**To:** design team
**Subject:** kick-off, covered floor track for paint-shop robots

We build robot cells to order, one customer at a time. Several customers want one painting or handling robot to serve a long row of parts. We need a floor-mounted linear track as the robot's seventh axis, fully covered, because overspray ruins open tracks. We expect 60 a year, singly. It is a mid-priced product: cost matters, but a stopped paint line costs the customer more.

**Travel and load**
- Stroke at least 3.0 m, speed at least 1.2 m/s, acceleration at least 1.2 m/s².
- Payload 600 kg: robot, hoses and applicator.
- The working robot adds 4 kN sideways and 6 kN·m of tipping, either way. Its base may tilt 1.5 mrad at most.
- Lost motion on reversal: 0.5 mm at most.
- A runaway into either end must be stopped without help from the drive.

**Space and site**
- Floor space 5.0 x 1.0 m; robot base no higher than 550 mm.
- Uneven concrete floor; levelled and anchored on site.
- Mass 1,000 kg without robot, for the customers' lifting gear.
- Supply 400 V three-phase, motor power 3 kW. The control cabinet stands apart.
- Water-based paint; the area is not classed as explosive. Paint must stay off guides and drive. People will lean on the cover with up to 500 N, but not walk on it.

**Robot interface**
- Eight M16 at (±255, ±172) and (±178, ±242) mm from the robot's first axis; two 12 mm dowels at (200, 190) and (-200, -190).
- Three robot leads of 16, 12 and 10 mm must travel with it, protected from paint.

**Service**
- The drive must come out with the robot in place.
- A dead axis must be freed by hand from outside.

The designer's answer:

**1. What the track has to carry**

I estimate the carriage at 347 kg, so 947 kg moves with the payload. Tipping governs the guides. With three guide blocks a side and the rails 520 mm apart, one block sees:
- weight: 947 x 9.81 / 6 = 1.5 kN
- tipping: 6 kN·m / 0.52 m / 3 = 3.8 kN
- side force: 4 kN x 0.23 m / 0.52 m / 3 = 0.6 kN

That makes about 6 kN down. Lengthwise tipping loads the end blocks slightly more, with 6 kN·m / 0.71 m / 2 = 4.2 kN. The side force also presses on one rail, with 4 kN / 3 = 1.3 kN a block. That is about 8 kN in all; size 35 flanged blocks are rated at 49.5 kN. I choose them for stiffness, since the tilt limit is tighter than the load.

**2. Keeping paint out while the deck moves**

Bellows would put folds in the overspray, where paint sets and tears them. A fixed sheet cover has no moving skin. With rails on top of the beam, though, the carriage would need openings right above them.

So the rails go on the beam's sides. Six U-shaped brackets reach under the cover's skirts, and the skirts hang into the Us as a labyrinth, about 10 mm off the bottom. Only the drive needs an opening along the stroke: one slot in the side, 30 mm high between its rubber edge strips.

**3. A beam with room inside**

One wide closed box would leave no way in for a motor that travels with the carriage. Two 300 x 100 x 5 tubes stand 290 mm apart. The 130 mm motor and the 93 mm energy chain lie side by side between them. Seven cross tubes join them above seven pairs of feet at 660 mm pitch. Each foot has an M20 levelling thread between two 18 mm anchor holes.

The 5 mm wall flexes under a rail, so each rail bears on three welded bars in line, ground to 15 mm. They run 8 mm on over the end caps. The gussets are welded only up to 110 mm above the floor, below the flexing wall.

**4. Driving 3 m without a whipping screw**

A 40 mm ball screw with 40 mm lead needs 1,800 rpm for 1.2 m/s. Over 3 m its first critical speed is below 1,300 rpm, even with both ends clamped. Rack and pinion has no such limit.

- Pinion: module 3, 28 teeth, 280 mm a turn. At 3,000 rpm through 10:1 it runs 1.4 m/s.
- Rated thrust: 9.5 N·m x 10 x 0.94 / 0.0446 m = 2.0 kN. Reaching 1.5 m/s² takes 1.8 kN, rotor and friction included.
- Peak thrust: 28 N·m gives 5.9 kN. The reducer then delivers 263 N·m and may peak at 410.

A motor on the deck would stand in the paint. Ours hangs under the cover on a right-angle reducer, with the pinion pointing up. The racks lie close under the slot, which keeps the carrier short. Their seats are bars welded on top of one tube, reaching 27 mm past its inner face.

**5. Through the slot and into the teeth**

One 40 mm plate, the carrier arm, reaches from two brackets through the slot. It is thinned to 20 mm at the strips, leaving 5 mm above and below, and to 24 mm over the rack. A milled C under its nose holds the drive plate. The plate's slots let the pinion back 7.5 mm, more than the 6 mm of tooth engagement. A push screw sets the mesh.

**6. Stopping a runaway**

Carriage, payload and rotor carry 1.07 kJ at 1.4 m/s. Two polyurethane buffers at each end take 0.7 kJ each, at 31 kN. The blow bends the 20 mm end plate at its screws: 31 kN x 109 mm / 26,400 mm³ = 128 MPa, if its whole height shares the load. M16 strut bolts between the brackets pass the blow on to all three. Overtravel switches trip 10 mm past the stroke, the buffers 30 mm past it.

**7. Leads, grease and drips**

A chain beside the track would lie in overspray. The inner chain is 77 mm wide inside and keeps 42 mm free for the robot's 38 mm of leads. They leave through a duct in the arm. It has no lid, so from the chain's end to the robot they run in a sleeve of coated fabric, closed along its length and tied at both ends. Round the leads it measures 40 x 18 mm; the duct is 66 x 19 mm inside. The sleeve is packed with the track and cut to length on site. The cabinet's cables enter by a window in the far end plate and plug into a panel behind it. A battery lubricator feeds six blocks and a felt wheel on the rack. When the carriage parks at the far end, a tray catches what runs off its guard and hose ledge. The ledge is 880 mm long and reaches 117 mm out from the feet; a tray of 630 mm would miss 125 mm at each end. So the tray is 910 mm long and reaches 131 mm out, folded from 2 mm stainless sheet with welded ends.

**8. Making sixty a year**

Nothing justifies dedicated tooling.
- **Tubes, seats, support pads:** sawn S355 stock, welded and stress-relieved. Seats are milled on the beam, then ground in one clamping, so weld distortion is cut away.
- **Soles, gussets, end plates:** laser-cut S355, with any threads cut afterwards.
- **Covers, guard, hose ledge:** 2 mm DC01, laser-cut, folded, powder-coated. The top is in four lengths at 1,100 mm pitch.
- **Cover supports, small holders:** folded S235, zinc-plated.
- **Brackets:** milled from C45 block, 150 mm wide. Holes through the outer leg let a key reach the block screws.
- **Deck:** 25 mm S355, 810 x 880, milled with its four pads welded on, so the robot's seats are coplanar.
- **Arm, C and drive plate:** milled, because they locate the pinion.
- **Bought:** rails, blocks, racks, pinion, reducer, servo motor with brake and absolute encoder, chain, buffers, switches, connectors, lubrication.

**9. Putting it together**

1. Weld, stress-relieve, machine and paint the beam.
2. Screw on rails; slide on blocks.
3. Set each rack to the last with a mating gauge, screw it down, then ream and pin it.
4. Hang the brackets on the blocks. Fit end plates and side covers.
5. Fit the arm, then the bench-built drive; set the mesh.
6. Lay chain and cables; fit supports and top covers.
7. Dowel and screw down the deck; run the struts out and lock them. Add guard, ledge and tray.

**Delivery:** deck and top covers come off again and are lifted separately, with the brackets tied to the feet; steps 6 and 7 are finished on site. Between the feet the tubes stand 25 mm off the floor, where mist would drift in to the drive. So strips of soft closed-cell rubber, packed with the track, are pushed in after levelling: 40 mm high under the tubes, 20 mm high under the end plates, which stand 8 mm off. They still fill the gap where the floor dips by 10 mm; the soles are grouted. Under the tubes the strips are 40 mm wide and lie along the outer edge, clear of the drain hole in the middle of each tube's underside. Two of the 40 mm strips fill the 62 mm high window and squeeze the cables between them. The tray goes on last.

**Service:** with the cover beside the deck off, the drive plate is let down between two cross tubes and the carriage pushed clear, robot in place. A dead axis is freed by 24 V on the brake, or, with hose ledge and guard off, by backing eight carrier screws off by 8 mm and tapping them in, which pushes the pinion out of mesh.

**10. Check against the brief**

| Target | Verdict |
|---|---|
| Stroke 3.0 m | Met: 3.30 m |
| 1.2 m/s, 1.2 m/s² | Met: 1.4 m/s, 1.5 m/s² within rated thrust |
| 600 kg and robot loads | Met at the guides: 8 kN on a 49.5 kN block. Brackets and the beam's welds to be tested |
| Tilt 1.5 mrad | To be tested; estimate 1.3 before the brackets' Us are deepened |
| Lost motion 0.5 mm | To be tested: reducer 0.07 (5 arcmin at 44.6 mm) plus mesh about 0.15, plus flexing |
| Runaway | To be tested once the buffers are replaced: these take 1.4 kJ against 1.37 with the motor pushing at peak (1.07 + 5.9 kN x 0.05 m), only 2 % in hand on an estimated mass |
| 5.0 x 1.0 m, base 550 mm | Met: 4.48 x 0.87 m over studs and tray; 488 mm |
| 1,000 kg | Missed: estimate 1,138 kg |
| 400 V, 3 kW | Met: 400 V motor, 9.5 N·m x 314 rad/s = 2.98 kW |
| Levelling, anchoring | Met in the feet: an M20 thread and two 18 mm anchor holes in each of 14; screws and anchors are fitted on site. The anchors are still to be sized for the buffers' 2 x 31 kN |
| Robot interface | Met: eight M16 threads at (±255, ±172) and (±178, ±242) mm, 12 mm dowel holes at (200, 190) and (-200, -190) |
| Robot leads protected from paint | Missed in part: sleeved from the chain's end to the robot, but the chain under the cover is open to the fine mist that still enters by slot and skirts |
| Lean of 500 N | To be tested; a support may sag 4 of its 5 mm gap |
| Paint kept out | Missed: fine mist can enter. To be tested once slot and skirts are changed |
| Drive removal | To be tested: its bolts are reached from below, up to 255 mm in from the deck's end |
| Hand release | Met: the arm goes in 8 mm, the teeth engage 6 mm |
| Cost | Not costed; to be worked out before release |

Trade-offs, and what must change:
- The beam is nearly half the mass. I keep its stiffness, so the track stays at 1.14 t, too much for the customers' gear in one lift. Deck (150 kg) and top covers (57 kg) are therefore lifted separately, which leaves 1,138 - 150 - 57 = 931 kg.
- The slot's strips guard its edges but do not close it, and the skirts end level with the rails' lower edges, so fine mist can enter. Brush strips, renewed when paint stiffens them, must close the slot round the arm and its leads, and the skirts must reach below the rails, with strikers and buffers, now just under them, set clear. How much deeper the brackets' Us can go has to be worked out with their strength and the robot's tilt.
- In a crash above about 0.8 m/s with the robot tipping, the end blocks may pass their static rating. Blocks and rails are then inspected and the struts reset. Longer, softer buffers with more energy in hand must replace these, sized from the blocks' static rating and a weighed carriage; they may cost some of the 0.30 m of spare stroke.

Open points, not yet in the model that follows:
- Buffers, slot and skirts: these hold up its release.
- Lifting in parts: holds it up too, until the parts are weighed and the customers have accepted more than one lift.

design.py (build123d, millimetres) builds the pieces and their assembly, and ends with product, the parts list, where each made piece names the folder of its shop programs. Its other words: bodies: what moves as one, the first standing still; joins: how the copies of a body hold; joints: a tree, each at 0 in the pose drawn; couples: gears, screws, belts and cables; cables: drawn only; order: each copy with the way it comes from, and how far; show: about six seconds of the product at work; stands: false if it is held, hung or bolted down; mounted: what a wall, door or bench holds; carries: the load of its use; yearly: how many are made in a year; spec: the ratings, loads, sizes and flows of such a product; drives: what moves each axis; tools: tool points with their payload; unit: two parts of one bought reducer or screw. Part 1 of 4:

FILE: design.py
"""Fully covered floor track, the seventh axis of a robot. x runs across the track, y along it, z up."""
import math

from build123d import *


# ---------------------------------------------------------------- track and end plates
LENGTH = 4440
MIDDLE = LENGTH / 2
SIDES = (1, -1)  # the plain side, the slotted side
END_T, END_W, END_LOW_W = 20, 720, 564
END_BOTTOM, END_SHOULDER, END_TOP = 8, 170, 445
END_TOP_R, END_R, END_NOOK_R, END_CHAMFER = 30, 20, 10, 2
END_BOLT_X, END_BOLT_Z = 210, (97, 182, 267)
WINDOW_W, WINDOW_H, WINDOW_Z, WINDOW_R = 116, 62, 97, 6
BUFFER_X, BUFFER_Z, BUFFER_D, BUFFER_L, BUFFER_PLATE, BUFFER_STUD = 319, 209, 80, 80, 3, 42  # sized for the blow; most of it lies behind skirt and end plate
BUFFER_WAIST_Z, BUFFER_WAIST_W, BUFFER_WAIST_D = 45, 10, 72
OVERRUN = 30  # from the end of the stroke to the buffers
CLEAR = {4: 4.5, 5: 5.5, 6: 6.6, 8: 9, 10: 11, 12: 13.5}  # clearance holes, ISO 273 medium
PITCH = {4: 0.7, 5: 0.8, 6: 1, 8: 1.25, 10: 1.5, 12: 1.75, 16: 2, 20: 2.5}  # ISO 261 coarse
TAP_DRILL = {4: 3.3, 5: 4.2, 6: 5, 8: 6.8, 10: 8.5, 12: 10.2, 16: 14, 20: 17.5}
CSK_D = {5: 11.2, 6: 13.4, 12: 26.9}  # ISO 10642
LEAD_IN, BLIND_DEEP = 0.5, 12  # chamfer at a fit's mouth; blind threads M5 and M6
EDGE_BREAK, SHEET_BREAK, HOLE_BREAK = 0.5, 0.3, 0.2  # edges that a hand meets: milled on plates and brackets, brushed on the long sheets, countersunk at open holes

# ---------------------------------------------------------------- welded beam
SOLE_T, SOLE_OUT, FOOT_L = 25, 338, 170
SOLE_IN = 160  # the sole runs on under the tube and is welded all round: both walls bear a foot that stands on its levelling screw
FOOT_PITCH, FOOT_COUNT = 660, 7
FOOT_Y = [MIDDLE + (k - (FOOT_COUNT - 1) / 2) * FOOT_PITCH for k in range(FOOT_COUNT)]
FOOT_HOLE_X, ANCHOR_PITCH, ANCHOR_D, LEVEL_M = 297, 40, 18, 20
GUSSET_T, GUSSET_TOE, GUSSET_TOP, GUSSET_TOP_X, GUSSET_HOLE_D, GUSSET_HOLE_Z = 12, 40, 190, 275, 22, 54
GUSSET_WELD_TOP, GUSSET_RELIEF, GUSSET_RELIEF_R = 110, 12, 10  # the weld to the tube returns round the relief's foot
TUBE_W, TUBE_H, TUBE_WALL, TUBE_R, TUBE_OUT = 100, 300, 5, 10, 245  # EN 10219 hollow section
TUBE_IN, TUBE_X, TUBE_TOP = TUBE_OUT - TUBE_W, TUBE_OUT - TUBE_W / 2, SOLE_T + TUBE_H
CAP_T, CHEEK_T, CHEEK_L = 20, 25, 40
TUBE_L = LENGTH - 2 * (END_T + CAP_T)
CROSS_W, CROSS_H, VENT_D = 150, 50, 6
VENT_Y = FOOT_PITCH / 2  # under each side tube, between two feet: open during welding and stress relief, and a drain afterwards
CROSS_TOP = SOLE_T + TUBE_R + CROSS_H
TROUGH_W, TROUGH_H, TROUGH_T, TROUGH_X, TROUGH_FROM, TROUGH_TO = 110, 40, 3, 83, 140, 3950
# The seats of both rails and the racks are roughed on the welded beam, then ground in one clamping over its whole length, parallel within 0.03
SEAT_T, SEAT_STOCK = 15, 20
RAIL_SEAT_COUNT = 3  # lengths that the mill roughs in one reach; the grinder runs across their joints
RAIL_SEAT_LAP = 8  # each rail's seat runs on over the edges of both caps, whose seams are ground flush there, and is welded round its ends
RAIL_SEAT_W, RAIL_SEAT_SHOULDER, RACK_SEAT_W, RACK_SEAT_SHOULDER = 45, 7, 60, 38
RACK_SEAT_LAND, SEAT_REBATE = 20, 3  # beyond the land the bar's rolled edge is milled down, clear of the pinion's tips
LUG_IN, LUG_OUT, LUG_L, LUG_T, LUG_SCREW_X = 205, 325, 60, 12, 312

# ---------------------------------------------------------------- guides: size 35 profile rail, flanged blocks (DIN 645-1)
RAIL_Z, RAIL_X = 255, TUBE_OUT + SEAT_T
RAIL_L, RAIL_W, RAIL_H, RAIL_WAIST, RAIL_PITCH = 4320, 34, 29, 25, 80  # in one length
RAIL_HEAD_D, RAIL_SINK, RAIL_CAP_T, FOOT_CHAMFER = 14, 12, 3.5, 1
RAIL_HOLES = [(k + 0.5) * RAIL_PITCH - RAIL_L / 2 for k in range(RAIL_L // RAIL_PITCH)]
RAIL_SCREW_Y = [MIDDLE + y for y in RAIL_HOLES]
BLOCK_H, BLOCK_GAP, BLOCK_W, BLOCK_BODY, BLOCK_FLANGE, BLOCK_L, BLOCK_STEEL = 48, 7.5, 100, 68, 18, 112.4, 80
BLOCK_ALONG, BLOCK_ACROSS, BLOCK_PORT = 62, 82, 38
BLOCK_HOLES = [(a * BLOCK_ALONG / 2, b * BLOCK_ACROSS / 2) for a in SIDES for b in SIDES]

# ---------------------------------------------------------------- covers
COVER_T, COVER_COUNT, COVER_GAP = 2, 4, 2
COVER_PITCH = (LENGTH - 2 * END_T) / COVER_COUNT
COVER_L = COVER_PITCH - COVER_GAP
COVER_Y = [END_T + (k + 0.5) * COVER_PITCH for k in range(COVER_COUNT)]
SEAM_Y = [END_T + k * COVER_PITCH for k in range(1, COVER_COUNT)]
COVER_TOP, COVER_X, COVER_CHAMFER, SKIRT_BOTTOM = 430, 350, 35, 238
SLOT_X, SLOT_TOP, SLOT_BOTTOM, SHELF_CHAMFER = 290, 408, 370, 15
SHELF_Z = TUBE_TOP + LUG_T
TOP_SCREW_X, SCREW_INSET, SKIRT_SCREW_Z, SCREW_PAIR = 155, 18, 280, 25
COVER_HOLE = 7  # for M5: takes up the weldment's tolerance, and lets an end plate give under a blow
COVER_SCREW_Y = COVER_PITCH / 2 - SCREW_INSET
LUG_Y = [END_T + 2 * SCREW_INSET, *SEAM_Y, LENGTH - END_T - 2 * SCREW_INSET]  # under both ends of each side cover
STRIP_W, STRIP_H, STRIP_BACK = 6, 12, 4
CLEAT_T, CLEAT_W, CLEAT_BACK, CLEAT_LEG, CLEAT_HOLE = 5, 45, 26, 30, 15
STRAP_T, STRAP_L, STRAP_H = 5, 64, 50
SUPPORT_T, SUPPORT_FLANGE, SUPPORT_FOOT, SUPPORT_TIP, SUPPORT_DEPTH = 5, 62, 32, 270, 24
SUPPORT_POST, SUPPORT_HAUNCH, SUPPORT_SCREW_Y, SUPPORT_SCREW_PITCH = 100, (40, 49), -47, 64
SUPPORT_PAD_W, SUPPORT_PAD_T = 40, 12
SUPPORT_Z = TUBE_TOP + SUPPORT_PAD_T
SUPPORT_H = COVER_TOP - COVER_T - SUPPORT_Z
SUPPORT_Y = sorted(SEAM_Y + [y - SCREW_INSET for y in COVER_Y])
SUPPORT_SCREWS = [(TUBE_X + s * SUPPORT_SCREW_PITCH / 2, SUPPORT_SCREW_Y) for s in SIDES]
TRAY_T, TRAY_L, TRAY_BOTTOM, TRAY_BACK, TRAY_END, TRAY_W, TRAY_LIP = 2, 910, 3, 4, 20, 130, 45  # longer than the hose ledge, and out past its edge
TRAY_TAB, TRAY_TAB_W = 18, 60  # on two soles, between their gussets and clear of anchors and levelling screw
TRAY_Y = FOOT_Y[-1] - FOOT_PITCH / 2  # the carriage's middle at the far end of its stroke

# ---------------------------------------------------------------- carriage
CARRIAGE_Y = 730
DECK_W, DECK_L, DECK_T, DECK_TOP, DECK_R, DECK_CHAMFER = 810, 880, 25, 475, 15, 2
DECK_SEAT_X, DECK_SEAT_DEEP, DECK_SEAT_BREAK = 362, 1, 0.3
DECK_Z, DECK_UNDER_CHAMFER = DECK_TOP - DECK_T, DECK_SEAT_DEEP + EDGE_BREAK
BRACKET_W, BRACKET_PITCH, BRACKET_BOTTOM, BRACKET_OUT, BRACKET_LEG, BRACKET_IN = 150, 355, 170, 398, 30, 290
BRACKET_SEAT, BRACKET_TOP, BRACKET_CHAMFER = RAIL_X + BLOCK_H, DECK_Z + DECK_SEAT_DEEP, 2
BRACKET_SLOT_W, BRACKET_SLOT_Z, BRACKET_INNER_TOP, BRACKET_GRIP, BRACKET_LIP = 33, 228, 317, 16, 8
BRACKET_Y = [CARRIAGE_Y + k * BRACKET_PITCH for k in (-1, 0, 1)]
BRACKET_X = BRACKET_OUT - BRACKET_LEG / 2
BORE_D, BORE_DEEP = 18, 11  # counterbore for M10, DIN 974-1
DECK_SCREW_PITCH, DECK_TAP_DEEP = 36, 22
DECK_SCREW_Y = [(k - 1.5) * DECK_SCREW_PITCH for k in range(4)]
DECK_SCREWS = [(s * BRACKET_X, y - CARRIAGE_Y + dy) for s in SIDES for y in BRACKET_Y for dy in DECK_SCREW_Y]
DOWEL_D, DOWEL_L, DOWEL_DEEP, DOWEL_PRESS = 8, 32, 16, 7.98  # m6, in an H7 hole on one side and an undersize one on the other
DECK_DOWELS = [(BRACKET_X, s * BRACKET_PITCH) for s in SIDES]
DECK_TAPS = [(s * x, y) for s in SIDES for x in (175, 255) for y in (-395, -283)]  # M8, for the robot's valve plate
DECK_EARTHS = [(310, -410), (235, 180)]  # M8, for the earth leads of robot and applicator
DECK_EDGE_TAPS = [(s * BRACKET_X, k * BRACKET_PITCH / 2 + d) for s in SIDES for k in SIDES for d in (-88, 88)]  # M6, for hose clips
PAD_W, PAD_T, PAD_R, PAD_CHAMFER, PAD_X, PAD_Y, ROBOT_Y = 170, 13, 8, 1, 200, 190, 90
PAD_HOLES = [(55, -18), (-22, 52)]  # M16 for the robot's base, outward from a pad's middle
PAD_DOWEL_D, PAD_DOWEL_DEEP = 12, 20  # H7, blind: it ends in the deck
PAD_SIGNS = [(1, 1), (-1, -1), (-1, 1), (1, -1)]
ROBOT_HOLES = [(a * (PAD_X + x), ROBOT_Y + b * (PAD_Y + y)) for a, b in PAD_SIGNS for x, y in PAD_HOLES]
ROBOT_DOWELS = [(a * PAD_X, ROBOT_Y + b * PAD_Y) for a, b in PAD_SIGNS[:2]]
UPRIGHT_T, UPRIGHT_X, UPRIGHT_H, UPRIGHT_FOOT, UPRIGHT_FLANGE = 5, 345, 175, 55, 50
UPRIGHT_NECK, UPRIGHT_HEAD, UPRIGHT_HEAD_H, UPRIGHT_HOLE_D, UPRIGHT_HOLE_Y, UPRIGHT_HOLE_Z = 110, 190, 42, 14, 79, 153
UPRIGHT_Y, UPRIGHT_SCREW_X = BRACKET_Y[0] + DECK_SCREW_Y[1], 364
UPRIGHT_SCREWS = [(UPRIGHT_SCREW_X, UPRIGHT_Y - CARRIAGE_Y + s * DECK_SCREW_PITCH / 2) for s in SIDES]
UPRIGHT_TAPS = [(x, y + k * BRACKET_PITCH) for k in range(3) for x, y in UPRIGHT_SCREWS]  # it can stand over any of the three brackets
GUARD_T, GUARD_BOTTOM, GUARD_RETURN, GUARD_SCREW_Z = 2, 200, 26, (400, 290, 212)
STRIKER_T, STRIKER_TAB, STRIKER_PLAY, STRIKER_PITCH, STRIKER_SCREW_Z = 10, 48, 4, 28, 187
STRUT_M, STRUT_L, STRUT_Z, STRUT_TAP_DEEP = 16, 220, 240, 28  # bolts between the brackets' inner legs, behind the skirt: they pass a buffer's blow on to all three
STRUT_X = (BRACKET_SEAT + BRACKET_OUT - BRACKET_LEG - BRACKET_SLOT_W) / 2
LEDGE_W, LEDGE_BOTTOM, LEDGE_BACK, LEDGE_LIP, LEDGE_SLOT, LEDGE_SLOT_PITCH, LEDGE_SLOTS = 55, 345, 412, 390, (18, 6), 166, 6

# ---------------------------------------------------------------- drive
MODULE, TEETH, FELT_TEETH, RACK_STEP, PRESSURE = 3, 28, 18, 10, math.radians(20)
HELIX = math.acos(math.pi * MODULE / RACK_STEP)
PINION_R, FELT_R = (n * RACK_STEP / (2 * math.pi) for n in (TEETH, FELT_TEETH))
RACK_L, RACK_W, RACK_COUNT, RACK_FROM, RACK_BACK = 1000, 29, 4, 150, -140
RACK_GAP = 0.3  # between two racks, so that a mating gauge sets the pitch across the joint
RACK_Z = TUBE_TOP + SEAT_T  # on top of the beam: the teeth lie close under the slot, and the carrier stays short
RACK_HOLE_PITCH, RACK_HOLE_IN, RACK_HOLE_D, RACK_HEAD_D, RACK_SINK, RACK_DOWEL_IN = 125, 9, 10, 15, 9, 35
RACK_Y = [RACK_FROM + (k + 0.5) * RACK_L for k in range(RACK_COUNT)]
RACK_HOLES = [(k - 3.5) * RACK_HOLE_PITCH for k in range(RACK_L // RACK_HOLE_PITCH)]
RACK_DOWELS = [s * (RACK_L / 2 - RACK_DOWEL_IN) for s in SIDES]
RACK_LINE, MESH_Z = RACK_BACK + RACK_W - MODULE, RACK_Z + RACK_W / 2
PINION_X, PINION_Y, PINION_W, PINION_HUB = RACK_LINE + PINION_R, 470, 31, 52
FELT_X, FELT_Y, FELT_W, AXLE_D = FELT_R - PINION_R, 130, 28, 12  # from the pinion's axis
RATIO = 10
GEAR_Z, GEAR_W, GEAR_AXIS, GEAR_NOSE = 293, 120, 125, 110  # reducer: flange's height, frame, input axis below the flange, motor face
GEAR_PILOT, GEAR_PILOT_L, GEAR_CIRCLE = 90, 15, 108
GEAR_HOLES = [(a * GEAR_CIRCLE / math.sqrt(8), b * GEAR_CIRCLE / math.sqrt(8)) for a in SIDES for b in SIDES]
SHAFT_D, SHAFT_L, SHAFT_COLLAR, COLLAR_D = 32, 58, 30, 45
KEY_W, KEY_H, KEY_L, KEY_DEEP = 10, 8, 45, 5  # DIN 6885 A
PINION_L, WASHER_D, WASHER_T, WASHER_CHAMFER = SHAFT_L + 1, 45, 8, 1
PINION_FOOT = GEAR_Z + SHAFT_COLLAR
MOTOR_W, MOTOR_FLANGE, MOTOR_L, BRAKE_L, ENCODER_L, ENCODER_D = 130, 14, 180, 55, 50, 96  # the usual 130 servo flange: pilot 110, four holes on 145
MOTOR_PILOT, MOTOR_CIRCLE, MOTOR_SHAFT, MOTOR_SHAFT_L, ROTOR_D = 110, 145, 24, 50, 70
MOTOR_HOLES = [(a * MOTOR_CIRCLE / math.sqrt(8), b * MOTOR_CIRCLE / math.sqrt(8)) for a in SIDES for b in SIDES]
MOTOR_Y, MOTOR_Z = PINION_Y + GEAR_NOSE, GEAR_Z - GEAR_AXIS
POWER_SOCKET, SIGNAL_SOCKET = (92, 22, 200), (92, -18, 260)  # above the motor's axis, beside it, behind its face
PLUG_D, PLUG_L, SOCKET_REACH, M23 = 27, 62, 30, 23
PLATE_T, PLATE_W, PLATE_FROM, PLATE_TO, PLATE_R = 20, 125, -90, 165, 10
PLATE_SLOT = 25  # lets the pinion back 7.5, clear of the 6 that the teeth engage
PLATE_TOP = GEAR_Z + PLATE_T
HANGER_FROM, HANGER_TO, HANGER_L, HANGER_LEG, HANGER_BACK, HANGER_R = -35, 95, 180, 30, 35, 26  # x from the pinion's axis
HANGER_LEG_Y, HANGER_TAP_DEEP = (HANGER_L - HANGER_LEG) / 2, 20
PLATE_BOLTS = [(x, s * HANGER_LEG_Y) for x in (-20, 42) for s in SIDES]
HANGER_SCREWS = [(x, s * HANGER_LEG_Y) for x in (-20, 75) for s in SIDES]
HANGER_DOWELS = [(10, s * HANGER_LEG_Y) for s in SIDES]
DOWEL_SLOT_L, DOWEL_SLOT_W = 10, DOWEL_D + 0.04  # in the arm, in line with the two dowels: the first locates the hanger, the second only clocks it
DOWEL_RELIEF_D, DOWEL_RELIEF_DEEP = 12, 6  # over the slot, above the dowel's end
# At peak thrust the carrier gives 0.04 across the teeth and tilts 0.8 mrad; at rated thrust a third of that.
ARM_T, ARM_TOP, ARM_L, ARM_KNEE, ARM_R, ARM_HOLE = 40, 399, 460, -240, 20, 70
NECK_T, NECK_W, NOSE_T, NOSE_X = 20, 28, 24, -152  # where the arm passes the edge strips; where it passes over the rack
ARM_X, ARM_Y, ARM_Z = BRACKET_LEG - BRACKET_OUT, (BRACKET_Y[0] + BRACKET_Y[1]) / 2, ARM_TOP - ARM_T
HANGER_H = ARM_TOP - NOSE_T - PLATE_TOP
ROOT_SCREWS, ROOT_DOWEL_Z, ROOT_Z = [(a * 36, b * 10) for a in SIDES for b in SIDES], -10, ARM_TOP - ARM_T / 2  # from the middle of a bracket
ARM_EYES = [(-325, 400), (-325, 705), (-190, 420), (-190, 530)]  # M8: they hold the arm on the mill and take its lifting eyes
ADJUSTER_T, ADJUSTER_L, ADJUSTER_H, ADJUSTER_PITCH = 25, 70, 20, 44
ADJUSTER_X = HANGER_TO - ADJUSTER_T / 2

# ---------------------------------------------------------------- energy chain, switches, sockets, lubrication
CHAIN_W, CHAIN_H, CHAIN_WALL, CHAIN_BAR, CHAIN_R, CHAIN_LINK = 93, 35, 8, 4, 125, 46
CHAIN_LOW, CHAIN_BENT, CHAIN_HIGH = 38, 9, 5  # links in the lower run, the bend and the upper run; that hangs free over 1800 at most, with 1.2 kg/m of leads, and may sag
CHAIN_Y, CHAIN_Z, CHAIN_SCREW_PITCH = 300, CROSS_TOP + TROUGH_T + CHAIN_H / 2, 60  # the bend's middle, the lower run's height
CHAIN_TURN = 2 * math.asin(CHAIN_LINK / 2 / CHAIN_R)
CHAIN_PINS = [(-CHAIN_R * math.cos(a), CHAIN_R * math.sin(a)) for a in ((k - CHAIN_BENT / 2 + 1) * CHAIN_TURN for k in range(CHAIN_BENT - 1))]
CHAIN_LEAD = CHAIN_PINS[0][0] + math.sqrt(CHAIN_LINK ** 2 - (CHAIN_R + CHAIN_PINS[0][1]) ** 2)  # from the bend's middle to the first pin of each run
POWER_LANE, ENCODER_LANE, EARTH_LANE = 13, 26, 35  # from the chain's middle; the other 42 stay free for the robot's leads of 16, 12 and 10
CHAIN_PAD = (90, 30, 6)  # under the trough, at the fixed end
CHAIN_FIXED_Y, CHAIN_MOVING_Y = (round(CHAIN_Y + CHAIN_LEAD + (n - 0.5) * CHAIN_LINK) for n in (CHAIN_LOW, CHAIN_HIGH))
CHAIN_ENDS = [(CHAIN_FIXED_Y, CHAIN_Z), (CHAIN_MOVING_Y, CHAIN_Z + 2 * CHAIN_R)]
TOW_T, TOW_W, TOW_L, TOW_BACK, TOW_SCREW_Z, TOW_PITCH = 5, 44, 102, 34, 20, 22
TOW_X, TOW_Z = PINION_X + HANGER_TO, CHAIN_Z + 2 * CHAIN_R - CHAIN_H / 2
DUCT_T, DUCT_W, DUCT_H, DUCT_Y, DUCT_FROM, DUCT_TO, DUCT_PLAY = 2, 70, 21, 605, -404, 10, 0.5
DUCT_Z, DUCT_SCREWS, DUCT_WINDOW = ARM_TOP - DUCT_H, [(x, DUCT_Y + 24) for x in (-335, -230)], (76, 29, 3)
SWITCH_X, SWITCH_D, SWITCH_L, SWITCH_GAP, SWITCH_NUT = 310, 18, 65, 5, 4
SWITCH_Y = (120, BRACKET_Y[0], LENGTH - 120)  # near overtravel, home, far overtravel
HOLDER_HOLE, SOCKET_PLAY = SWITCH_D + 0.5, 0.3
HOLDER_T, HOLDER_W, HOLDER_Z, HOLDER_DROP, HOLDER_TIP, HOLDER_SCREW, HOLDER_PITCH = 5, 40, 130, 42, 20, 28, 22
PANEL_T, PANEL_H, PANEL_FROM, PANEL_TO, PANEL_R = 4, 80, -122, 48, 8
PANEL_Y = FOOT_Y[-1] + CROSS_W / 2 - 15  # its front, on the last cross tube
BIG_SOCKETS, BIG_THREAD = [(-26, 115), (26, 115)], 25  # M23: power and brake, encoder; 20 or more stays free round each plug
SMALL_SOCKETS, SMALL_THREAD = [(-104, 115), (-68, 115), (-86, 147)], 16  # M12 A, IEC 61076-2-101
FRAME_EARTHS, CARRIAGE_EARTH = [(-120, 190), (120, 190)], (40, 125)  # x and z on the window plate; from the pinion's axis
SWITCH_CABLE_D, SADDLE_X, SADDLE_Y, SADDLE_L, SADDLE_W, SADDLE_H, SADDLE_PITCH = 5, -85, -20, 26, 10, 7, 14  # y from the middle of a cross tube
OIL_D, OIL_X, OIL_Z, CLIP_Z, CLIP_T, CLIP_ARM, CLIP_TAP_DEEP = 6, 376, 441, 310, 1.2, 11, 10
OIL_OFF = BRACKET_W / 2 + CLIP_T + OIL_D / 2
OIL_SIDE = (1, -1, -1)  # the edge of each bracket that its tube runs down
CLIP_RISE, DECK_CLIP_X, ARM_CLIP_X, ARM_CLIP_Z = CLIP_T + OIL_D / 2, (-40, 150), -258, ARM_TOP - NECK_T / 2
DECK_CLIPS = [(x, y + edge * OIL_OFF) for y, edge in zip(BRACKET_Y, OIL_SIDE) for x in DECK_CLIP_X]
DECK_CLIP_SCREWS = [(x, y + CLIP_ARM - CARRIAGE_Y) for x, y in DECK_CLIPS]
DIVIDER_W, DIVIDER_T, DIVIDER_H, DIVIDER_X, DIVIDER_Z, DIVIDER_SCREW_Z = 78, 32, 56, 357, 380, (365, 395)
DIVIDER_PORTS = [(x, 8) for x in (-30, -10, 10, 30)] + [(x, 24) for x in (-20, 0, 20)]
OILER_D, OILER_L, OILER_X, OILER_Z, OILER_THREAD = 70, 150, 345, 388, 13.2  # G1/4

STRIKER_Y = (BRACKET_Y[0] - BRACKET_W / 2, BRACKET_Y[-1] + BRACKET_W / 2)
NEAR_RUN = STRIKER_Y[0] - STRIKER_T - END_T - BUFFER_L
FAR_RUN = LENGTH - END_T - BUFFER_L - STRIKER_Y[1] - STRIKER_T

# ---------------------------------------------------------------- middle lines of the folded pieces; the inside radius is one thickness
_m = COVER_T / 2
TOP_COVER_LINE = [(COVER_X - _m, SKIRT_BOTTOM), (COVER_X - _m, COVER_TOP - _m - COVER_CHAMFER), (COVER_X - _m - COVER_CHAMFER, COVER_TOP - _m),
                  (_m - SLOT_X, COVER_TOP - _m), (_m - SLOT_X, SLOT_TOP)]
SIDE_COVER_LINE = [(_m - SLOT_X, SLOT_BOTTOM), (_m - SLOT_X, SHELF_Z + _m), (_m - COVER_X + SHELF_CHAMFER, SHELF_Z + _m),
                   (_m - COVER_X, SHELF_Z + _m - SHELF_CHAMFER), (_m - COVER_X, SKIRT_BOTTOM)]
_m = SUPPORT_T / 2
SUPPORT_LINE = [(-SUPPORT_FLANGE / 2 - SUPPORT_FOOT, _m), (-SUPPORT_FLANGE / 2, _m), (-SUPPORT_FLANGE / 2, SUPPORT_H - _m), (SUPPORT_FLANGE / 2, SUPPORT_H - _m),
                (SUPPORT_FLANGE / 2, SUPPORT_H - SUPPORT_DEPTH)]
_m = CLEAT_T / 2
CLEAT_LINE = [(_m, -CLEAT_BACK), (_m, -_m), (CLEAT_LEG, -_m)]
_m = TRAY_T / 2
TRAY_LINE = [(TRAY_TAB, SOLE_T + _m), (-TRAY_BACK, SOLE_T + _m), (-TRAY_BACK, TRAY_BOTTOM + _m), (-TRAY_W, TRAY_BOTTOM + _m), (-TRAY_W, TRAY_LIP)]
_m = UPRIGHT_T / 2
UPRIGHT_LINE = [(UPRIGHT_FOOT, _m), (0, _m), (0, UPRIGHT_H - _m), (-UPRIGHT_FLANGE, UPRIGHT_H - _m)]
_m = GUARD_T / 2
GUARD_LINE = [(-_m, -DECK_L / 2 + DECK_R / 3), (-_m, DECK_L / 2 - DECK_R / 3), (GUARD_RETURN, DECK_L / 2 - DECK_R / 3)]
LEDGE_LINE = [(-_m, LEDGE_BACK), (-_m, LEDGE_BOTTOM + _m), (_m - LEDGE_W, LEDGE_BOTTOM + _m), (_m - LEDGE_W, LEDGE_LIP)]
_m = TOW_T / 2
TOW_LINE = [(_m, TOW_BACK), (_m, -_m), (TOW_L, -_m)]
_m = DUCT_T / 2
DUCT_LINE = [(_m - DUCT_W / 2, DUCT_H), (_m - DUCT_W / 2, _m), (DUCT_W / 2 - _m, _m), (DUCT_W / 2 - _m, DUCT_H)]
_m = HOLDER_T / 2
HOLDER_LINE = [(-_m, -HOLDER_DROP), (-_m, -_m), (TUBE_OUT - SWITCH_X - HOLDER_TIP, -_m)]

X, Y, Z = Vector(1, 0, 0), Vector(0, 1, 0), Vector(0, 0, 1)
UP, DOWN = (Align.CENTER, Align.CENTER, Align.MIN), (Align.CENTER, Align.CENTER, Align.MAX)


# ================================================================ helpers
def at(x, y, z, up=Z, along=None):
    """A place whose own z points up, and whose own x points along."""
    return Location(Plane((x, y, z), x_dir=along or (Y if abs(up.X) > 0.5 else X), z_dir=up))


def on_side(side, x, y, z):
    """A place on one side of the beam: its own z points outward and its own y up."""
    return at(side * x, y, z, side * X, side * Y)


def rounded(corners):
    """A flat outline through (x, y) or (x, y, corner radius)."""
    with BuildSketch(mode=Mode.PRIVATE) as outline:
        with BuildLine():
            Polyline(*[c[:2] for c in corners], close=True)
        make_face()
        for x, y, radius in (c for c in corners if len(c) > 2):
            fillet(outline.vertices().sort_by_distance((x, y, 0))[0], radius)
    face = outline.sketch.face()
    return face if face.normal_at().Z > 0 else -face


def mirrored(half):
    """The corners of an outline that is alike on both sides of x = 0."""
    return half + [(-x, *rest) for x, *rest in reversed(half)]


def folded(line, t):
    """The section of a sheet of thickness t that is folded along a middle line."""
    ways = [(Vector(b) - Vector(a)).normalized() for a, b in zip(line, line[1:])]
    left, right = [], []
    for point, a, b in zip(line, [ways[0], *ways], [*ways, ways[-1]]):
        across, turn = Z.cross(a + b) * (t / 2 / (1 + a.dot(b))), a.cross(b).Z
        for corners, side in ((left, 1), (right, -1)):
            spot = Vector(point) + across * side
            corners.append((spot.X, spot.Y) if abs(turn) < 1e-6 else (spot.X, spot.Y, t if turn * side > 0 else 2 * t))
    return rounded(right + left[::-1])


def cut_edges(sheet, t):
    """The edges of a sheet's outline and openings, on both of its faces."""
    rims = sheet.faces().filter_by(GeomType.PLANE).filter_by(lambda face: face.area < t * face.outer_wire().length / 2)
    return rims.edges().filter_by(lambda edge: not math.isclose(edge.length, t, abs_tol=0.01))


def holes(places, d, depth, point=False):
    """Holes that go in against each place's own z; point: a blind hole ends in a drill's 118 degree cone."""
    with BuildPart(mode=Mode.PRIVATE) as drills:
        with Locations(*places):
            Cylinder(d / 2, depth, align=DOWN)
            if point:
                with Locations((0, 0, -depth)):
                    Cone(0, d / 2, d / 2 * math.tan(math.radians(31)), align=DOWN)
    return drills.part


def tapped(places, m, depth):
    """Blind threads: the core hole runs three pitches deeper than the thread."""
    return holes(places, m, depth) + holes(places, TAP_DRILL[m], depth + 3 * PITCH[m], point=True)


def lead_in(places, d, size=LEAD_IN):
    """Chamfers at the mouths of holes."""
    with BuildPart(mode=Mode.PRIVATE) as cones:
        with Locations(*places):
            Cone(d / 2, d / 2 + size, size, align=DOWN)
    return cones.part


def turned(half):
    """A solid about z from its half section (radius, z)."""
    with BuildPart(mode=Mode.PRIVATE) as body:
        with BuildSketch(Plane.XZ):
            add(rounded(half))
        revolve(axis=Axis.Z)
    return body.part


def hexagon(flats, z, height):
    with BuildPart(mode=Mode.PRIVATE) as prism:
        with BuildSketch(Plane.XY.offset(z)):
            RegularPolygon(flats / 2, 6, major_radius=False)
        extrude(amount=height)
    return prism.part


# ================================================================ welded beam
TUBE_RAIL_HOLES = [(y, RAIL_Z - SOLE_T - TUBE_H / 2) for y in RAIL_HOLES]
TUBE_HOLDER_HOLES = [(y + s * HOLDER_PITCH / 2 - MIDDLE, HOLDER_Z - HOLDER_SCREW - SOLE_T - TUBE_H / 2) for y in SWITCH_Y for s in SIDES]


def side_tube(side, more_holes=None):
    """The threads of the rail's seat run on through its outer wall."""
    with BuildPart() as tube:
        with BuildSketch(Plane.XZ):
            RectangleRounded(TUBE_W, TUBE_H, TUBE_R)
            RectangleRounded(TUBE_W - 2 * TUBE_WALL, TUBE_H - 2 * TUBE_WALL, TUBE_R - TUBE_WALL, mode=Mode.SUBTRACT)
        extrude(amount=TUBE_L / 2, both=True)
        add(holes([on_side(side, TUBE_W / 2, y, z) for y, z in TUBE_RAIL_HOLES], 8, 2 * TUBE_WALL), mode=Mode.SUBTRACT)
        add(holes([at(0, VENT_Y, -TUBE_H / 2, -Z)], VENT_D, 2 * TUBE_WALL), mode=Mode.SUBTRACT)
        if more_holes:
            add(more_holes, mode=Mode.SUBTRACT)
    return tube.part


def make_plain_tube():
    return side_tube(1)


def make_rack_tube():
    return side_tube(-1, holes([on_side(-1, TUBE_W / 2, y, z) for y, z in TUBE_HOLDER_HOLES], 5, 2 * TUBE_WALL))


def make_cross_tube():
    with BuildPart() as tube:
        with BuildSketch(Plane.YZ):
            RectangleRounded(CROSS_W, CROSS_H, TUBE_R)
            RectangleRounded(CROSS_W - 2 * TUBE_WALL, CROSS_H - 2 * TUBE_WALL, TUBE_R - TUBE_WALL, mode=Mode.SUBTRACT)
        extrude(amount=TUBE_IN, both=True)
        add(holes([at(0, 0, -CROSS_H / 2, -Z)], VENT_D, 2 * TUBE_WALL), mode=Mode.SUBTRACT)
        add(holes([at(SADDLE_X, SADDLE_Y, CROSS_H / 2)], 4, 2 * TUBE_WALL), mode=Mode.SUBTRACT)
    return tube.part


def make_tube_cap():
    with BuildPart() as cap:
        with BuildSketch():
            add(rounded([(TUBE_IN, SOLE_T, TUBE_R), (TUBE_OUT, SOLE_T), (TUBE_OUT + CHEEK_T, SOLE_T + TUBE_R), (TUBE_OUT + CHEEK_T, END_SHOULDER),
                         (TUBE_OUT, END_SHOULDER + CHEEK_T), (TUBE_OUT, TUBE_TOP, TUBE_R), (TUBE_IN, TUBE_TOP, TUBE_R)]))
        extrude(amount=CAP_T)
        with Locations(*[(END_BOLT_X, z, CAP_T) for z in END_BOLT_Z]):
            Hole(12 / 2)
    return cap.part


def make_cheek():
    """Spreads the buffers' blow from the cap into the tube's wall."""
    with BuildPart() as cheek:
        Box(CHEEK_L, END_SHOULDER - SOLE_T - TUBE_R, CHEEK_T, align=(Align.CENTER, Align.MIN, Align.MIN))
    return cheek.part


def sole(for_tray):
    with BuildPart() as plate:
        with Locations((SOLE_IN - FOOT_HOLE_X, 0)):
            Box(SOLE_OUT - SOLE_IN, FOOT_L, SOLE_T, align=(Align.MIN, Align.CENTER, Align.MIN))
        Hole(LEVEL_M / 2)
        with Locations((0, ANCHOR_PITCH), (0, -ANCHOR_PITCH)):
            Hole(ANCHOR_D / 2)
        add(lead_in([at(0, 0, SOLE_T)], LEVEL_M, HOLE_BREAK), mode=Mode.SUBTRACT)
        add(lead_in([at(0, s * ANCHOR_PITCH, SOLE_T) for s in SIDES], ANCHOR_D, HOLE_BREAK), mode=Mode.SUBTRACT)
        if for_tray:
            add(tapped([at(SOLE_OUT - FOOT_HOLE_X - TRAY_TAB / 2, 0, SOLE_T)], 6, BLIND_DEEP), mode=Mode.SUBTRACT)
    return plate.part


def make_sole():
    return sole(False)


def make_tray_sole():
    return sole(True)


def make_gusset():
    """Its upper half stands off the tube, whose wall flexes under the rail."""
    back = TUBE_OUT + GUSSET_RELIEF
    with BuildPart() as gusset:
        with BuildSketch():
            add(rounded([(TUBE_OUT, SOLE_T), (SOLE_OUT, SOLE_T), (SOLE_OUT, GUSSET_TOE, 20), (GUSSET_TOP_X, GUSSET_TOP, 5), (back, GUSSET_TOP, 5),
                         (back, GUSSET_WELD_TOP, GUSSET_RELIEF_R), (TUBE_OUT, GUSSET_WELD_TOP)]))
            with Locations((FOOT_HOLE_X, GUSSET_HOLE_Z)):
                Circle(GUSSET_HOLE_D / 2, mode=Mode.SUBTRACT)
        extrude(amount=GUSSET_T)
    return gusset.part


def seat(length, width, shoulder, threads, dowels=(), land=None):
    """A flat bar with a ground step: rail or rack lies at y > 0, against the shoulder."""
    with BuildPart() as bar:
        with BuildSketch(Plane.YZ):
            add(rounded([(-shoulder, 0), (width - shoulder, 0), (width - shoulder, SEAT_T), (0, SEAT_T), (0, SEAT_STOCK), (-shoulder, SEAT_STOCK)]))
            if land:
                with Locations((land, SEAT_T - SEAT_REBATE)):
                    Rectangle(width, SEAT_STOCK, align=Align.MIN, mode=Mode.SUBTRACT)
        extrude(amount=length / 2, both=True)
        with Locations(*threads):
            Hole(8 / 2)
        if dowels:
            with Locations(*dowels):
                Hole(DOWEL_PRESS / 2)
    return bar.part


RAIL_SEAT_PITCH, RAIL_SEAT_RUN = RAIL_L / RAIL_SEAT_COUNT, TUBE_L + 2 * RAIL_SEAT_LAP
RAIL_SEAT_L = RAIL_SEAT_RUN - 2 * RAIL_SEAT_PITCH
MIDDLE_SEAT_L = RAIL_SEAT_RUN - 2 * RAIL_SEAT_L
RAIL_SEAT_THREADS = [(x, RAIL_W / 2) for x in RAIL_HOLES if abs(x) < RAIL_SEAT_PITCH / 2]
RACK_SEAT_THREADS, RACK_SEAT_DOWELS = ([(x, RACK_HOLE_IN) for x in row] for row in (RACK_HOLES, RACK_DOWELS))


def make_rail_seat():
    return seat(RAIL_SEAT_L, RAIL_SEAT_W, RAIL_SEAT_SHOULDER, RAIL_SEAT_THREADS)


def make_middle_rail_seat():
    return seat(MIDDLE_SEAT_L, RAIL_SEAT_W, RAIL_SEAT_SHOULDER, RAIL_SEAT_THREADS)


def make_rack_seat():
    """Its dowel holes are drilled and reamed through the racks, after these are set to pitch and screwed down."""
    return seat(RACK_L, RACK_SEAT_W, RACK_SEAT_SHOULDER, RACK_SEAT_THREADS, RACK_SEAT_DOWELS, RACK_SEAT_LAND)


def make_chain_trough():
    with BuildPart() as trough:
        with BuildSketch(Plane.YZ):
            Rectangle(TROUGH_W, TROUGH_H, align=(Align.CENTER, Align.MIN))
            with Locations((0, TROUGH_T)):
                Rectangle(TROUGH_W - 2 * TROUGH_T, TROUGH_H, align=(Align.CENTER, Align.MIN), mode=Mode.SUBTRACT)
        extrude(amount=TROUGH_TO - TROUGH_FROM)
        with Locations(*[(CHAIN_FIXED_Y - TROUGH_FROM, s * CHAIN_SCREW_PITCH / 2) for s in SIDES]):
            Hole(CLEAR[5] / 2)
    return trough.part


def tapped_pad(length, width, thickness, pitch, m):
    """A length of flat bar that gives two screws a full thread on a thin wall."""
    with BuildPart() as bar:
        Box(length, width, thickness, align=UP)
        with GridLocations(pitch, 0, 2, 1):
            Hole(m / 2)
    return bar.part


def make_chain_pad():
    return tapped_pad(*CHAIN_PAD, CHAIN_SCREW_PITCH, 5)


def make_support_pad():
    return tapped_pad(SUPPORT_POST, SUPPORT_PAD_W, SUPPORT_PAD_T, SUPPORT_SCREW_PITCH, 8)


def make_shelf_lug():
    with BuildPart() as lug:
        with BuildSketch():
            with Locations((LUG_SCREW_X - (LUG_IN + LUG_OUT) / 2, 0)):
                RectangleRounded(LUG_OUT - LUG_IN, LUG_L, 6)
        extrude(amount=LUG_T)
        with Locations((0, SCREW_INSET), (0, -SCREW_INSET)):
            Hole(5 / 2)
    return lug.part


# ================================================================ end plates and covers
END_OUTLINE = mirrored([(END_LOW_W / 2, END_BOTTOM, END_R), (END_LOW_W / 2, END_SHOULDER, END_NOOK_R), (END_W / 2, END_SHOULDER, END_R), (END_W / 2, END_TOP, END_TOP_R)])
END_BOLTS = [(s * END_BOLT_X, z) for s in SIDES for z in END_BOLT_Z]
END_STUDS = [(s * BUFFER_X, BUFFER_Z) for s in SIDES]
END_TAPS = [spot for s in SIDES for k in SIDES for spot in ((s * TOP_SCREW_X + k * SCREW_PAIR / 2, COVER_TOP - COVER_T - CLEAT_HOLE),
                                                           (s * (COVER_X - COVER_T - CLEAT_HOLE), SKIRT_SCREW_Z + k * SCREW_PAIR / 2))]


def end_plate(window):
    """Its inner face lies on z = 0."""
    with BuildPart() as plate:
        with BuildSketch():
            add(rounded(END_OUTLINE))
            if window:
                with Locations((0, WINDOW_Z)):
                    RectangleRounded(WINDOW_W, WINDOW_H, WINDOW_R, mode=Mode.SUBTRACT)
        extrude(amount=END_T)
        chamfer(plate.faces().sort_by(Axis.Z)[-1].edges(), END_CHAMFER)
        chamfer(plate.faces().sort_by(Axis.Z)[0].edges(), EDGE_BREAK)
        with Locations(*END_BOLTS, *END_STUDS):
            Hole(CLEAR[12] / 2)
        with Locations(*END_TAPS):
            Hole(5 / 2)
        add(lead_in([at(x, z, END_T) for x, z in END_TAPS], 5, HOLE_BREAK), mode=Mode.SUBTRACT)
        if window:
            add(tapped([at(-x, z, 0, -Z) for x, z in FRAME_EARTHS], 6, BLIND_DEEP), mode=Mode.SUBTRACT)
    return plate.part


def make_end_plate():
    return end_plate(False)


def make_window_plate():
    return end_plate(True)


SKIRT_SCREWS = [(a * COVER_SCREW_Y, SKIRT_SCREW_Z + b * SCREW_PAIR / 2) for a in (-1, 1) for b in SIDES]
TOP_SCREWS = [(s * TOP_SCREW_X, k * COVER_SCREW_Y) for k in (-1, 0, 1) for s in SIDES]


def make_top_cover():
    with BuildPart() as cover:
        with BuildSketch(Plane.XZ):
            add(folded(TOP_COVER_LINE, COVER_T))
        extrude(amount=COVER_L / 2, both=True)
        chamfer(cut_edges(cover, COVER_T), SHEET_BREAK)
        add(holes([at(x, y, COVER_TOP) for x, y in TOP_SCREWS] + [at(COVER_X, y, z, X) for y, z in SKIRT_SCREWS], COVER_HOLE, COVER_T), mode=Mode.SUBTRACT)
    return cover.part


def make_side_cover():
    with BuildPart() as cover:
        with BuildSketch(Plane.XZ):
            add(folded(SIDE_COVER_LINE, COVER_T))
        extrude(amount=COVER_L / 2, both=True)
        chamfer(cut_edges(cover, COVER_T), SHEET_BREAK)
        add(holes([at(-COVER_X, y, z, -X) for y, z in SKIRT_SCREWS], COVER_HOLE, COVER_T), mode=Mode.SUBTRACT)
        add(holes([at(-LUG_SCREW_X, s * COVER_SCREW_Y, SHELF_Z + COVER_T) for s in SIDES], COVER_HOLE, COVER_T), mode=Mode.SUBTRACT)
    return cover.part


def make_cover_support():
    """A gallows on a faced pad of the plain tube: drive and chain pass under its arm, a channel that bears a lean of 500 N. The cover is no walkway."""
    post_in, post_out, under = TUBE_X - SUPPORT_POST / 2, TUBE_X + SUPPORT_POST / 2, SUPPORT_H - SUPPORT_DEPTH
    with BuildPart() as support:
        with BuildSketch(Plane.YZ):
            add(folded(SUPPORT_LINE, SUPPORT_T))
        extrude(amount=SUPPORT_TIP, both=True)
        with BuildSketch(Plane.XZ):
            add(rounded([(post_in, 0), (post_out, 0), (post_out, SUPPORT_H), (-SUPPORT_TIP, SUPPORT_H), (-SUPPORT_TIP, under),
                         (SUPPORT_HAUNCH[0], under, 40), (post_in, SUPPORT_HAUNCH[1], 15)]))
        extrude(amount=SUPPORT_FLANGE + SUPPORT_FOOT, both=True, mode=Mode.INTERSECT)
        add(holes([at(x, y, SUPPORT_T) for x, y in SUPPORT_SCREWS], CLEAR[8], SUPPORT_T), mode=Mode.SUBTRACT)
        add(holes([at(a * TOP_SCREW_X, b * SCREW_INSET, SUPPORT_H) for a in SIDES for b in SIDES], 5, SUPPORT_T), mode=Mode.SUBTRACT)
    return support.part


def make_cleat():
    """Its back lies on the end plate at x = 0, the cover on z = 0."""
    with BuildPart() as cleat:
        with BuildSketch(Plane.XZ):
            add(folded(CLEAT_LINE, CLEAT_T))
        extrude(amount=CLEAT_W / 2, both=True)
        add(holes([at(CLEAT_T, s * SCREW_PAIR / 2, -CLEAT_HOLE, X) for s in SIDES], CLEAR[5], CLEAT_T), mode=Mode.SUBTRACT)
        add(holes([at(SCREW_INSET, k * SCREW_PAIR / 2, 0) for k in (-1, 0, 1)], 5, CLEAT_T), mode=Mode.SUBTRACT)
    return cleat.part


def make_seam_strap():
    with BuildPart() as strap:
        with BuildSketch():
            RectangleRounded(STRAP_L, STRAP_H, 5)
        extrude(amount=STRAP_T)
        with GridLocations(2 * SCREW_INSET, SCREW_PAIR, 2, 2):
            Hole(5 / 2)
    return strap.part


def make_tray():
    """A pan with welded ends; two tabs hold it on the soles."""
    low = TRAY_BOTTOM + 0.75 * TRAY_T
    with BuildPart() as tray:
        with BuildSketch(Plane.XZ):
            add(folded(TRAY_LINE, TRAY_T))
        extrude(amount=TRAY_L / 2, both=True)
        chamfer(cut_edges(tray, TRAY_T), SHEET_BREAK)
        with Locations((0, 0, TRAY_END)):  # only the tabs stay above the pan's back
            with GridLocations(0, FOOT_PITCH, 1, 3):
                Box(3 * TRAY_TAB, FOOT_PITCH - TRAY_TAB_W, SOLE_T, align=UP, mode=Mode.SUBTRACT)
        with Locations(*[(-(TRAY_BACK + TRAY_W) / 2, s * (TRAY_L / 2 - TRAY_T), low) for s in SIDES]):
            Box(TRAY_W - TRAY_BACK, TRAY_T, TRAY_END - low, align=UP)
        add(holes([at(TRAY_TAB / 2, s * FOOT_PITCH / 2, SOLE_T + TRAY_T) for s in SIDES], CLEAR[6], TRAY_T), mode=Mode.SUBTRACT)
    return tray.part


# ================================================================ carriage
SLOT_MIDDLE = BRACKET_OUT - BRACKET_LEG - BRACKET_SLOT_W / 2
BLOCK_TOP, BLOCK_LEDGE = RAIL_Z + BLOCK_W / 2, RAIL_Z - BLOCK_W / 2 - 1
STRIKER_SCREWS = [(s * STRIKER_PITCH / 2, STRIKER_SCREW_Z) for s in SIDES]  # x from the buffer's axis
STRUT_SEAT = at(STRUT_X, BRACKET_W / 2, STRUT_Z, Y)

def bracket_outline():
    """A U that the cover's skirt hangs into: the inner leg hangs on the guide block by its lip, the outer one carries the deck."""
    leg, lip = BRACKET_OUT - BRACKET_LEG, BRACKET_SEAT - BRACKET_LIP
    with BuildSketch(mode=Mode.PRIVATE) as outline:
        add(rounded([(BRACKET_IN, BRACKET_BOTTOM), (BRACKET_OUT, BRACKET_BOTTOM), (BRACKET_OUT, BRACKET_TOP), (leg, BRACKET_TOP), (leg, BRACKET_INNER_TOP),
                     (lip, BRACKET_INNER_TOP), (lip, BLOCK_TOP), (BRACKET_SEAT, BLOCK_TOP), (BRACKET_SEAT, BLOCK_LEDGE), (BRACKET_IN, BLOCK_LEDGE)]))
        with Locations((SLOT_MIDDLE, BRACKET_INNER_TOP)):
            SlotOverall(2 * (BRACKET_INNER_TOP - BRACKET_SLOT_Z), BRACKET_SLOT_W, rotation=90, mode=Mode.SUBTRACT)
        chamfer(outline.vertices().group_by(Axis.X)[0], EDGE_BREAK)
    return outline.sketch.face()


def bracket(for_drive):
    with BuildPart() as body:
        with BuildSketch(Plane.XZ):
            add(bracket_outline())
        extrude(amount=BRACKET_W / 2, both=True)
        chamfer(body.faces().sort_by(Axis.X)[-1].edges().sort_by(Axis.Z)[:3], BRACKET_CHAMFER)
        flanks = body.faces().filter_by(Plane.XZ).edges().filter_by(lambda edge: edge.center().X < BRACKET_OUT - BRACKET_LEG / 4)
        chamfer(flanks, EDGE_BREAK)
        keyholes = [at(BRACKET_OUT, y, RAIL_Z + z, X) for y, z in BLOCK_HOLES]
        add(holes(keyholes, BORE_D, BRACKET_OUT - BRACKET_SEAT - BRACKET_GRIP), mode=Mode.SUBTRACT)
        add(holes(keyholes, CLEAR[10], BRACKET_OUT - BRACKET_SEAT), mode=Mode.SUBTRACT)
        add(lead_in(keyholes, BORE_D, EDGE_BREAK), mode=Mode.SUBTRACT)
        add(tapped([at(BRACKET_X, y, BRACKET_TOP) for y in DECK_SCREW_Y], 10, DECK_TAP_DEEP), mode=Mode.SUBTRACT)
        add(tapped([at(OIL_X + CLIP_ARM, s * BRACKET_W / 2, CLIP_Z, s * Y) for s in SIDES], 4, CLIP_TAP_DEEP), mode=Mode.SUBTRACT)
        add(tapped([at(BUFFER_X + x, s * BRACKET_W / 2, z, s * Y) for s in SIDES for x, z in STRIKER_SCREWS], 6, BLIND_DEEP), mode=Mode.SUBTRACT)
        add(tapped([STRUT_SEAT], STRUT_M, STRUT_TAP_DEEP), mode=Mode.SUBTRACT)
        if for_drive:
            screws = [at(BRACKET_OUT, y, ROOT_Z + z, X) for y, z in ROOT_SCREWS]
            add(holes(screws, BORE_D, BORE_DEEP), mode=Mode.SUBTRACT)
            add(holes(screws, CLEAR[10], BRACKET_LEG), mode=Mode.SUBTRACT)
            add(holes([at(BRACKET_OUT, 0, ROOT_Z + ROOT_DOWEL_Z, X)], DOWEL_D, BRACKET_LEG), mode=Mode.SUBTRACT)
            add(tapped([at(BRACKET_OUT, 0, z, X) for z in GUARD_SCREW_Z], 6, BLIND_DEEP), mode=Mode.SUBTRACT)
            add(tapped([at(BRACKET_X, -BRACKET_W / 2, z, -Y) for z in DIVIDER_SCREW_Z], 5, BLIND_DEEP), mode=Mode.SUBTRACT)
        else:
            add(holes([at(BRACKET_X, 0, BRACKET_TOP)], DOWEL_PRESS, DOWEL_DEEP + 2, point=True), mode=Mode.SUBTRACT)
            add(lead_in([at(BRACKET_X, 0, BRACKET_TOP)], DOWEL_PRESS), mode=Mode.SUBTRACT)
    return body.part


def make_side_bracket():
    return bracket(False)


def make_drive_bracket():
    return bracket(True)


def make_striker():
    """Gives a buffer its whole face, and keeps it off the guide block; it clears gussets, rail and skirt."""
    r, under = BUFFER_D / 2, SKIRT_BOTTOM - STRIKER_PLAY
    with BuildPart() as striker:
        with BuildSketch():
            add(rounded(mirrored([(BUFFER_X - BRACKET_IN, BRACKET_BOTTOM, 3), (r, GUSSET_TOP + STRIKER_PLAY, 3), (r, under, 3), (STRIKER_TAB / 2, under, 3), (STRIKER_TAB / 2, BUFFER_Z + r, 3)])))
        extrude(amount=STRIKER_T)
        with Locations(*[(x, z, STRIKER_T) for x, z in STRIKER_SCREWS]):
            CounterSinkHole(CLEAR[6] / 2, CSK_D[6] / 2, counter_sink_angle=90)
    return striker.part


def make_deck():
    with BuildPart() as deck:
        with BuildSketch():
            RectangleRounded(DECK_W, DECK_L, DECK_R)
        extrude(amount=DECK_T)
        chamfer(deck.faces().sort_by(Axis.Z)[-1].edges(), DECK_CHAMFER)
        chamfer(deck.faces().sort_by(Axis.Z)[0].edges(), DECK_UNDER_CHAMFER)
        with Locations(*[(s * DECK_W / 2, 0) for s in SIDES]):
            Box(DECK_W - 2 * DECK_SEAT_X, DECK_L, DECK_SEAT_DEEP, align=UP, mode=Mode.SUBTRACT)
        chamfer(deck.edges().filter_by(Axis.Y).group_by(Axis.Z)[0], DECK_SEAT_BREAK)
        with Locations(*[(x, y, DECK_T) for x, y in DECK_SCREWS]):
            CounterBoreHole(CLEAR[10] / 2, BORE_D / 2, BORE_DEEP)
        with Locations(*ROBOT_HOLES):
            Hole(16 / 2)
        with Locations(*DECK_TAPS, *DECK_EARTHS):
            Hole(8 / 2)
        with Locations(*DECK_DOWELS):
            Hole(DOWEL_D / 2)
        add(holes([at(x, y, DECK_T) for x, y in ROBOT_DOWELS], PAD_DOWEL_D, PAD_DOWEL_DEEP - PAD_T, point=True), mode=Mode.SUBTRACT)
        add(tapped([at(x, y, 0, -Z) for x, y in DECK_CLIP_SCREWS], 4, CLIP_TAP_DEEP), mode=Mode.SUBTRACT)
        add(tapped([at(x, y, DECK_T) for x, y in UPRIGHT_TAPS], 5, BLIND_DEEP + 2), mode=Mode.SUBTRACT)
        add(tapped([at(x, y, DECK_T) for x, y in DECK_EDGE_TAPS], 6, BLIND_DEEP), mode=Mode.SUBTRACT)
        add(lead_in([at(x, y, DECK_T) for x, y in DECK_SCREWS], BORE_D, EDGE_BREAK), mode=Mode.SUBTRACT)
        for spots, d in ((DECK_TAPS + DECK_EARTHS, 8), (DECK_DOWELS, DOWEL_D), (UPRIGHT_TAPS, 5), (DECK_EDGE_TAPS, 6)):
            add(lead_in([at(x, y, DECK_T) for x, y in spots], d, HOLE_BREAK), mode=Mode.SUBTRACT)
    return deck.part


def pad(hand):
    with BuildPart() as plate:
        with BuildSketch():
            RectangleRounded(PAD_W, PAD_W, PAD_R)
        extrude(amount=PAD_T)
        chamfer(plate.faces().sort_by(Axis.Z)[-1].edges(), PAD_CHAMFER)
        with Locations(*[(hand * x, y) for x, y in PAD_HOLES]):
            Hole(16 / 2)
        if hand > 0:
            Hole(PAD_DOWEL_D / 2)
            add(lead_in([at(0, 0, PAD_T)], PAD_DOWEL_D), mode=Mode.SUBTRACT)
    return plate.part


def make_dowel_pad():
    return pad(1)


def make_plain_pad():
    return pad(-1)


def make_upright():
    """Holds the robot's hose package clear of the deck."""
    neck = UPRIGHT_H - UPRIGHT_HEAD_H
    with BuildPart() as upright:
        with BuildSketch(Plane.XZ):
            add(folded(UPRIGHT_LINE, UPRIGHT_T))
        extrude(amount=UPRIGHT_HEAD / 2, both=True)
        with BuildSketch(Plane.YZ):
            add(rounded(mirrored([(UPRIGHT_NECK / 2, 0), (UPRIGHT_NECK / 2, neck, 5), (UPRIGHT_HEAD / 2, neck, 5), (UPRIGHT_HEAD / 2, UPRIGHT_H)])))
        extrude(amount=UPRIGHT_FOOT, both=True, mode=Mode.INTERSECT)
        add(holes([at(UPRIGHT_T / 2, s * UPRIGHT_HOLE_Y, UPRIGHT_HOLE_Z, X) for s in SIDES], UPRIGHT_HOLE_D, UPRIGHT_T), mode=Mode.SUBTRACT)
        add(holes([at(BRACKET_X - UPRIGHT_X, k * DECK_SCREW_PITCH, UPRIGHT_T) for k in (-1, 0, 1)], UPRIGHT_HOLE_D, UPRIGHT_T), mode=Mode.SUBTRACT)
        screws = [at(UPRIGHT_SCREW_X - UPRIGHT_X, s * DECK_SCREW_PITCH / 2, UPRIGHT_T) for s in SIDES]
        add(holes(screws, CLEAR[5], UPRIGHT_T), mode=Mode.SUBTRACT)
        add(lead_in(screws, CLEAR[5], (CSK_D[5] - CLEAR[5]) / 2), mode=Mode.SUBTRACT)
    return upright.part


def duct_window():
    """The opening in guard and ledge that the cable duct ends in"""
    with BuildPart(mode=Mode.PRIVATE) as window:
        with BuildSketch(Plane.YZ):
            with Locations((DUCT_Y - CARRIAGE_Y, DUCT_Z + DUCT_H / 2)):
                RectangleRounded(*DUCT_WINDOW)
        extrude(amount=-GUARD_T)
    return window.part


def make_guard():
    with BuildPart() as guard:
        with BuildSketch(Plane.XY.offset(GUARD_BOTTOM)):
            add(folded(GUARD_LINE, GUARD_T))
        extrude(amount=DECK_Z - GUARD_BOTTOM)
        add(holes([at(0, y - CARRIAGE_Y, z, X) for y in BRACKET_Y for z in GUARD_SCREW_Z], CLEAR[6], GUARD_T), mode=Mode.SUBTRACT)
        add(duct_window(), mode=Mode.SUBTRACT)
        chamfer(cut_edges(guard, GUARD_T), SHEET_BREAK)
    return guard.part


def make_hose_ledge():
    with BuildPart() as ledge:
        with BuildSketch(Plane.XZ):
            add(folded(LEDGE_LINE, GUARD_T))
        extrude(amount=DECK_L / 2, both=True)
        add(holes([at(0, y - CARRIAGE_Y, GUARD_SCREW_Z[0], X) for y in BRACKET_Y], CLEAR[6], GUARD_T), mode=Mode.SUBTRACT)
        add(duct_window(), mode=Mode.SUBTRACT)
        with BuildSketch(Plane.YZ.offset(-LEDGE_W)):  # slots for cable ties
            with Locations((0, (LEDGE_BOTTOM + LEDGE_LIP) / 2 + GUARD_T)):
                with GridLocations(LEDGE_SLOT_PITCH, 0, LEDGE_SLOTS, 1):
                    SlotOverall(*LEDGE_SLOT, rotation=90)
        extrude(amount=GUARD_T, mode=Mode.SUBTRACT)
        chamfer(cut_edges(ledge, GUARD_T), SHEET_BREAK)
    return ledge.part


# ================================================================ drive carrier
ROOT_TAPS = [(bracket_y + y, ROOT_Z + z) for bracket_y in BRACKET_Y[:2] for y, z in ROOT_SCREWS]
ROOT_DOWELS = [(y, ROOT_Z + ROOT_DOWEL_Z) for y in BRACKET_Y[:2]]
ARM_SCREWS, ARM_DOWELS = ([(PINION_X + x, PINION_Y + y) for x, y in spots] for spots in (HANGER_SCREWS, HANGER_DOWELS))
ADJUSTER_SCREWS = [(ADJUSTER_X, s * ADJUSTER_PITCH / 2) for s in SIDES]
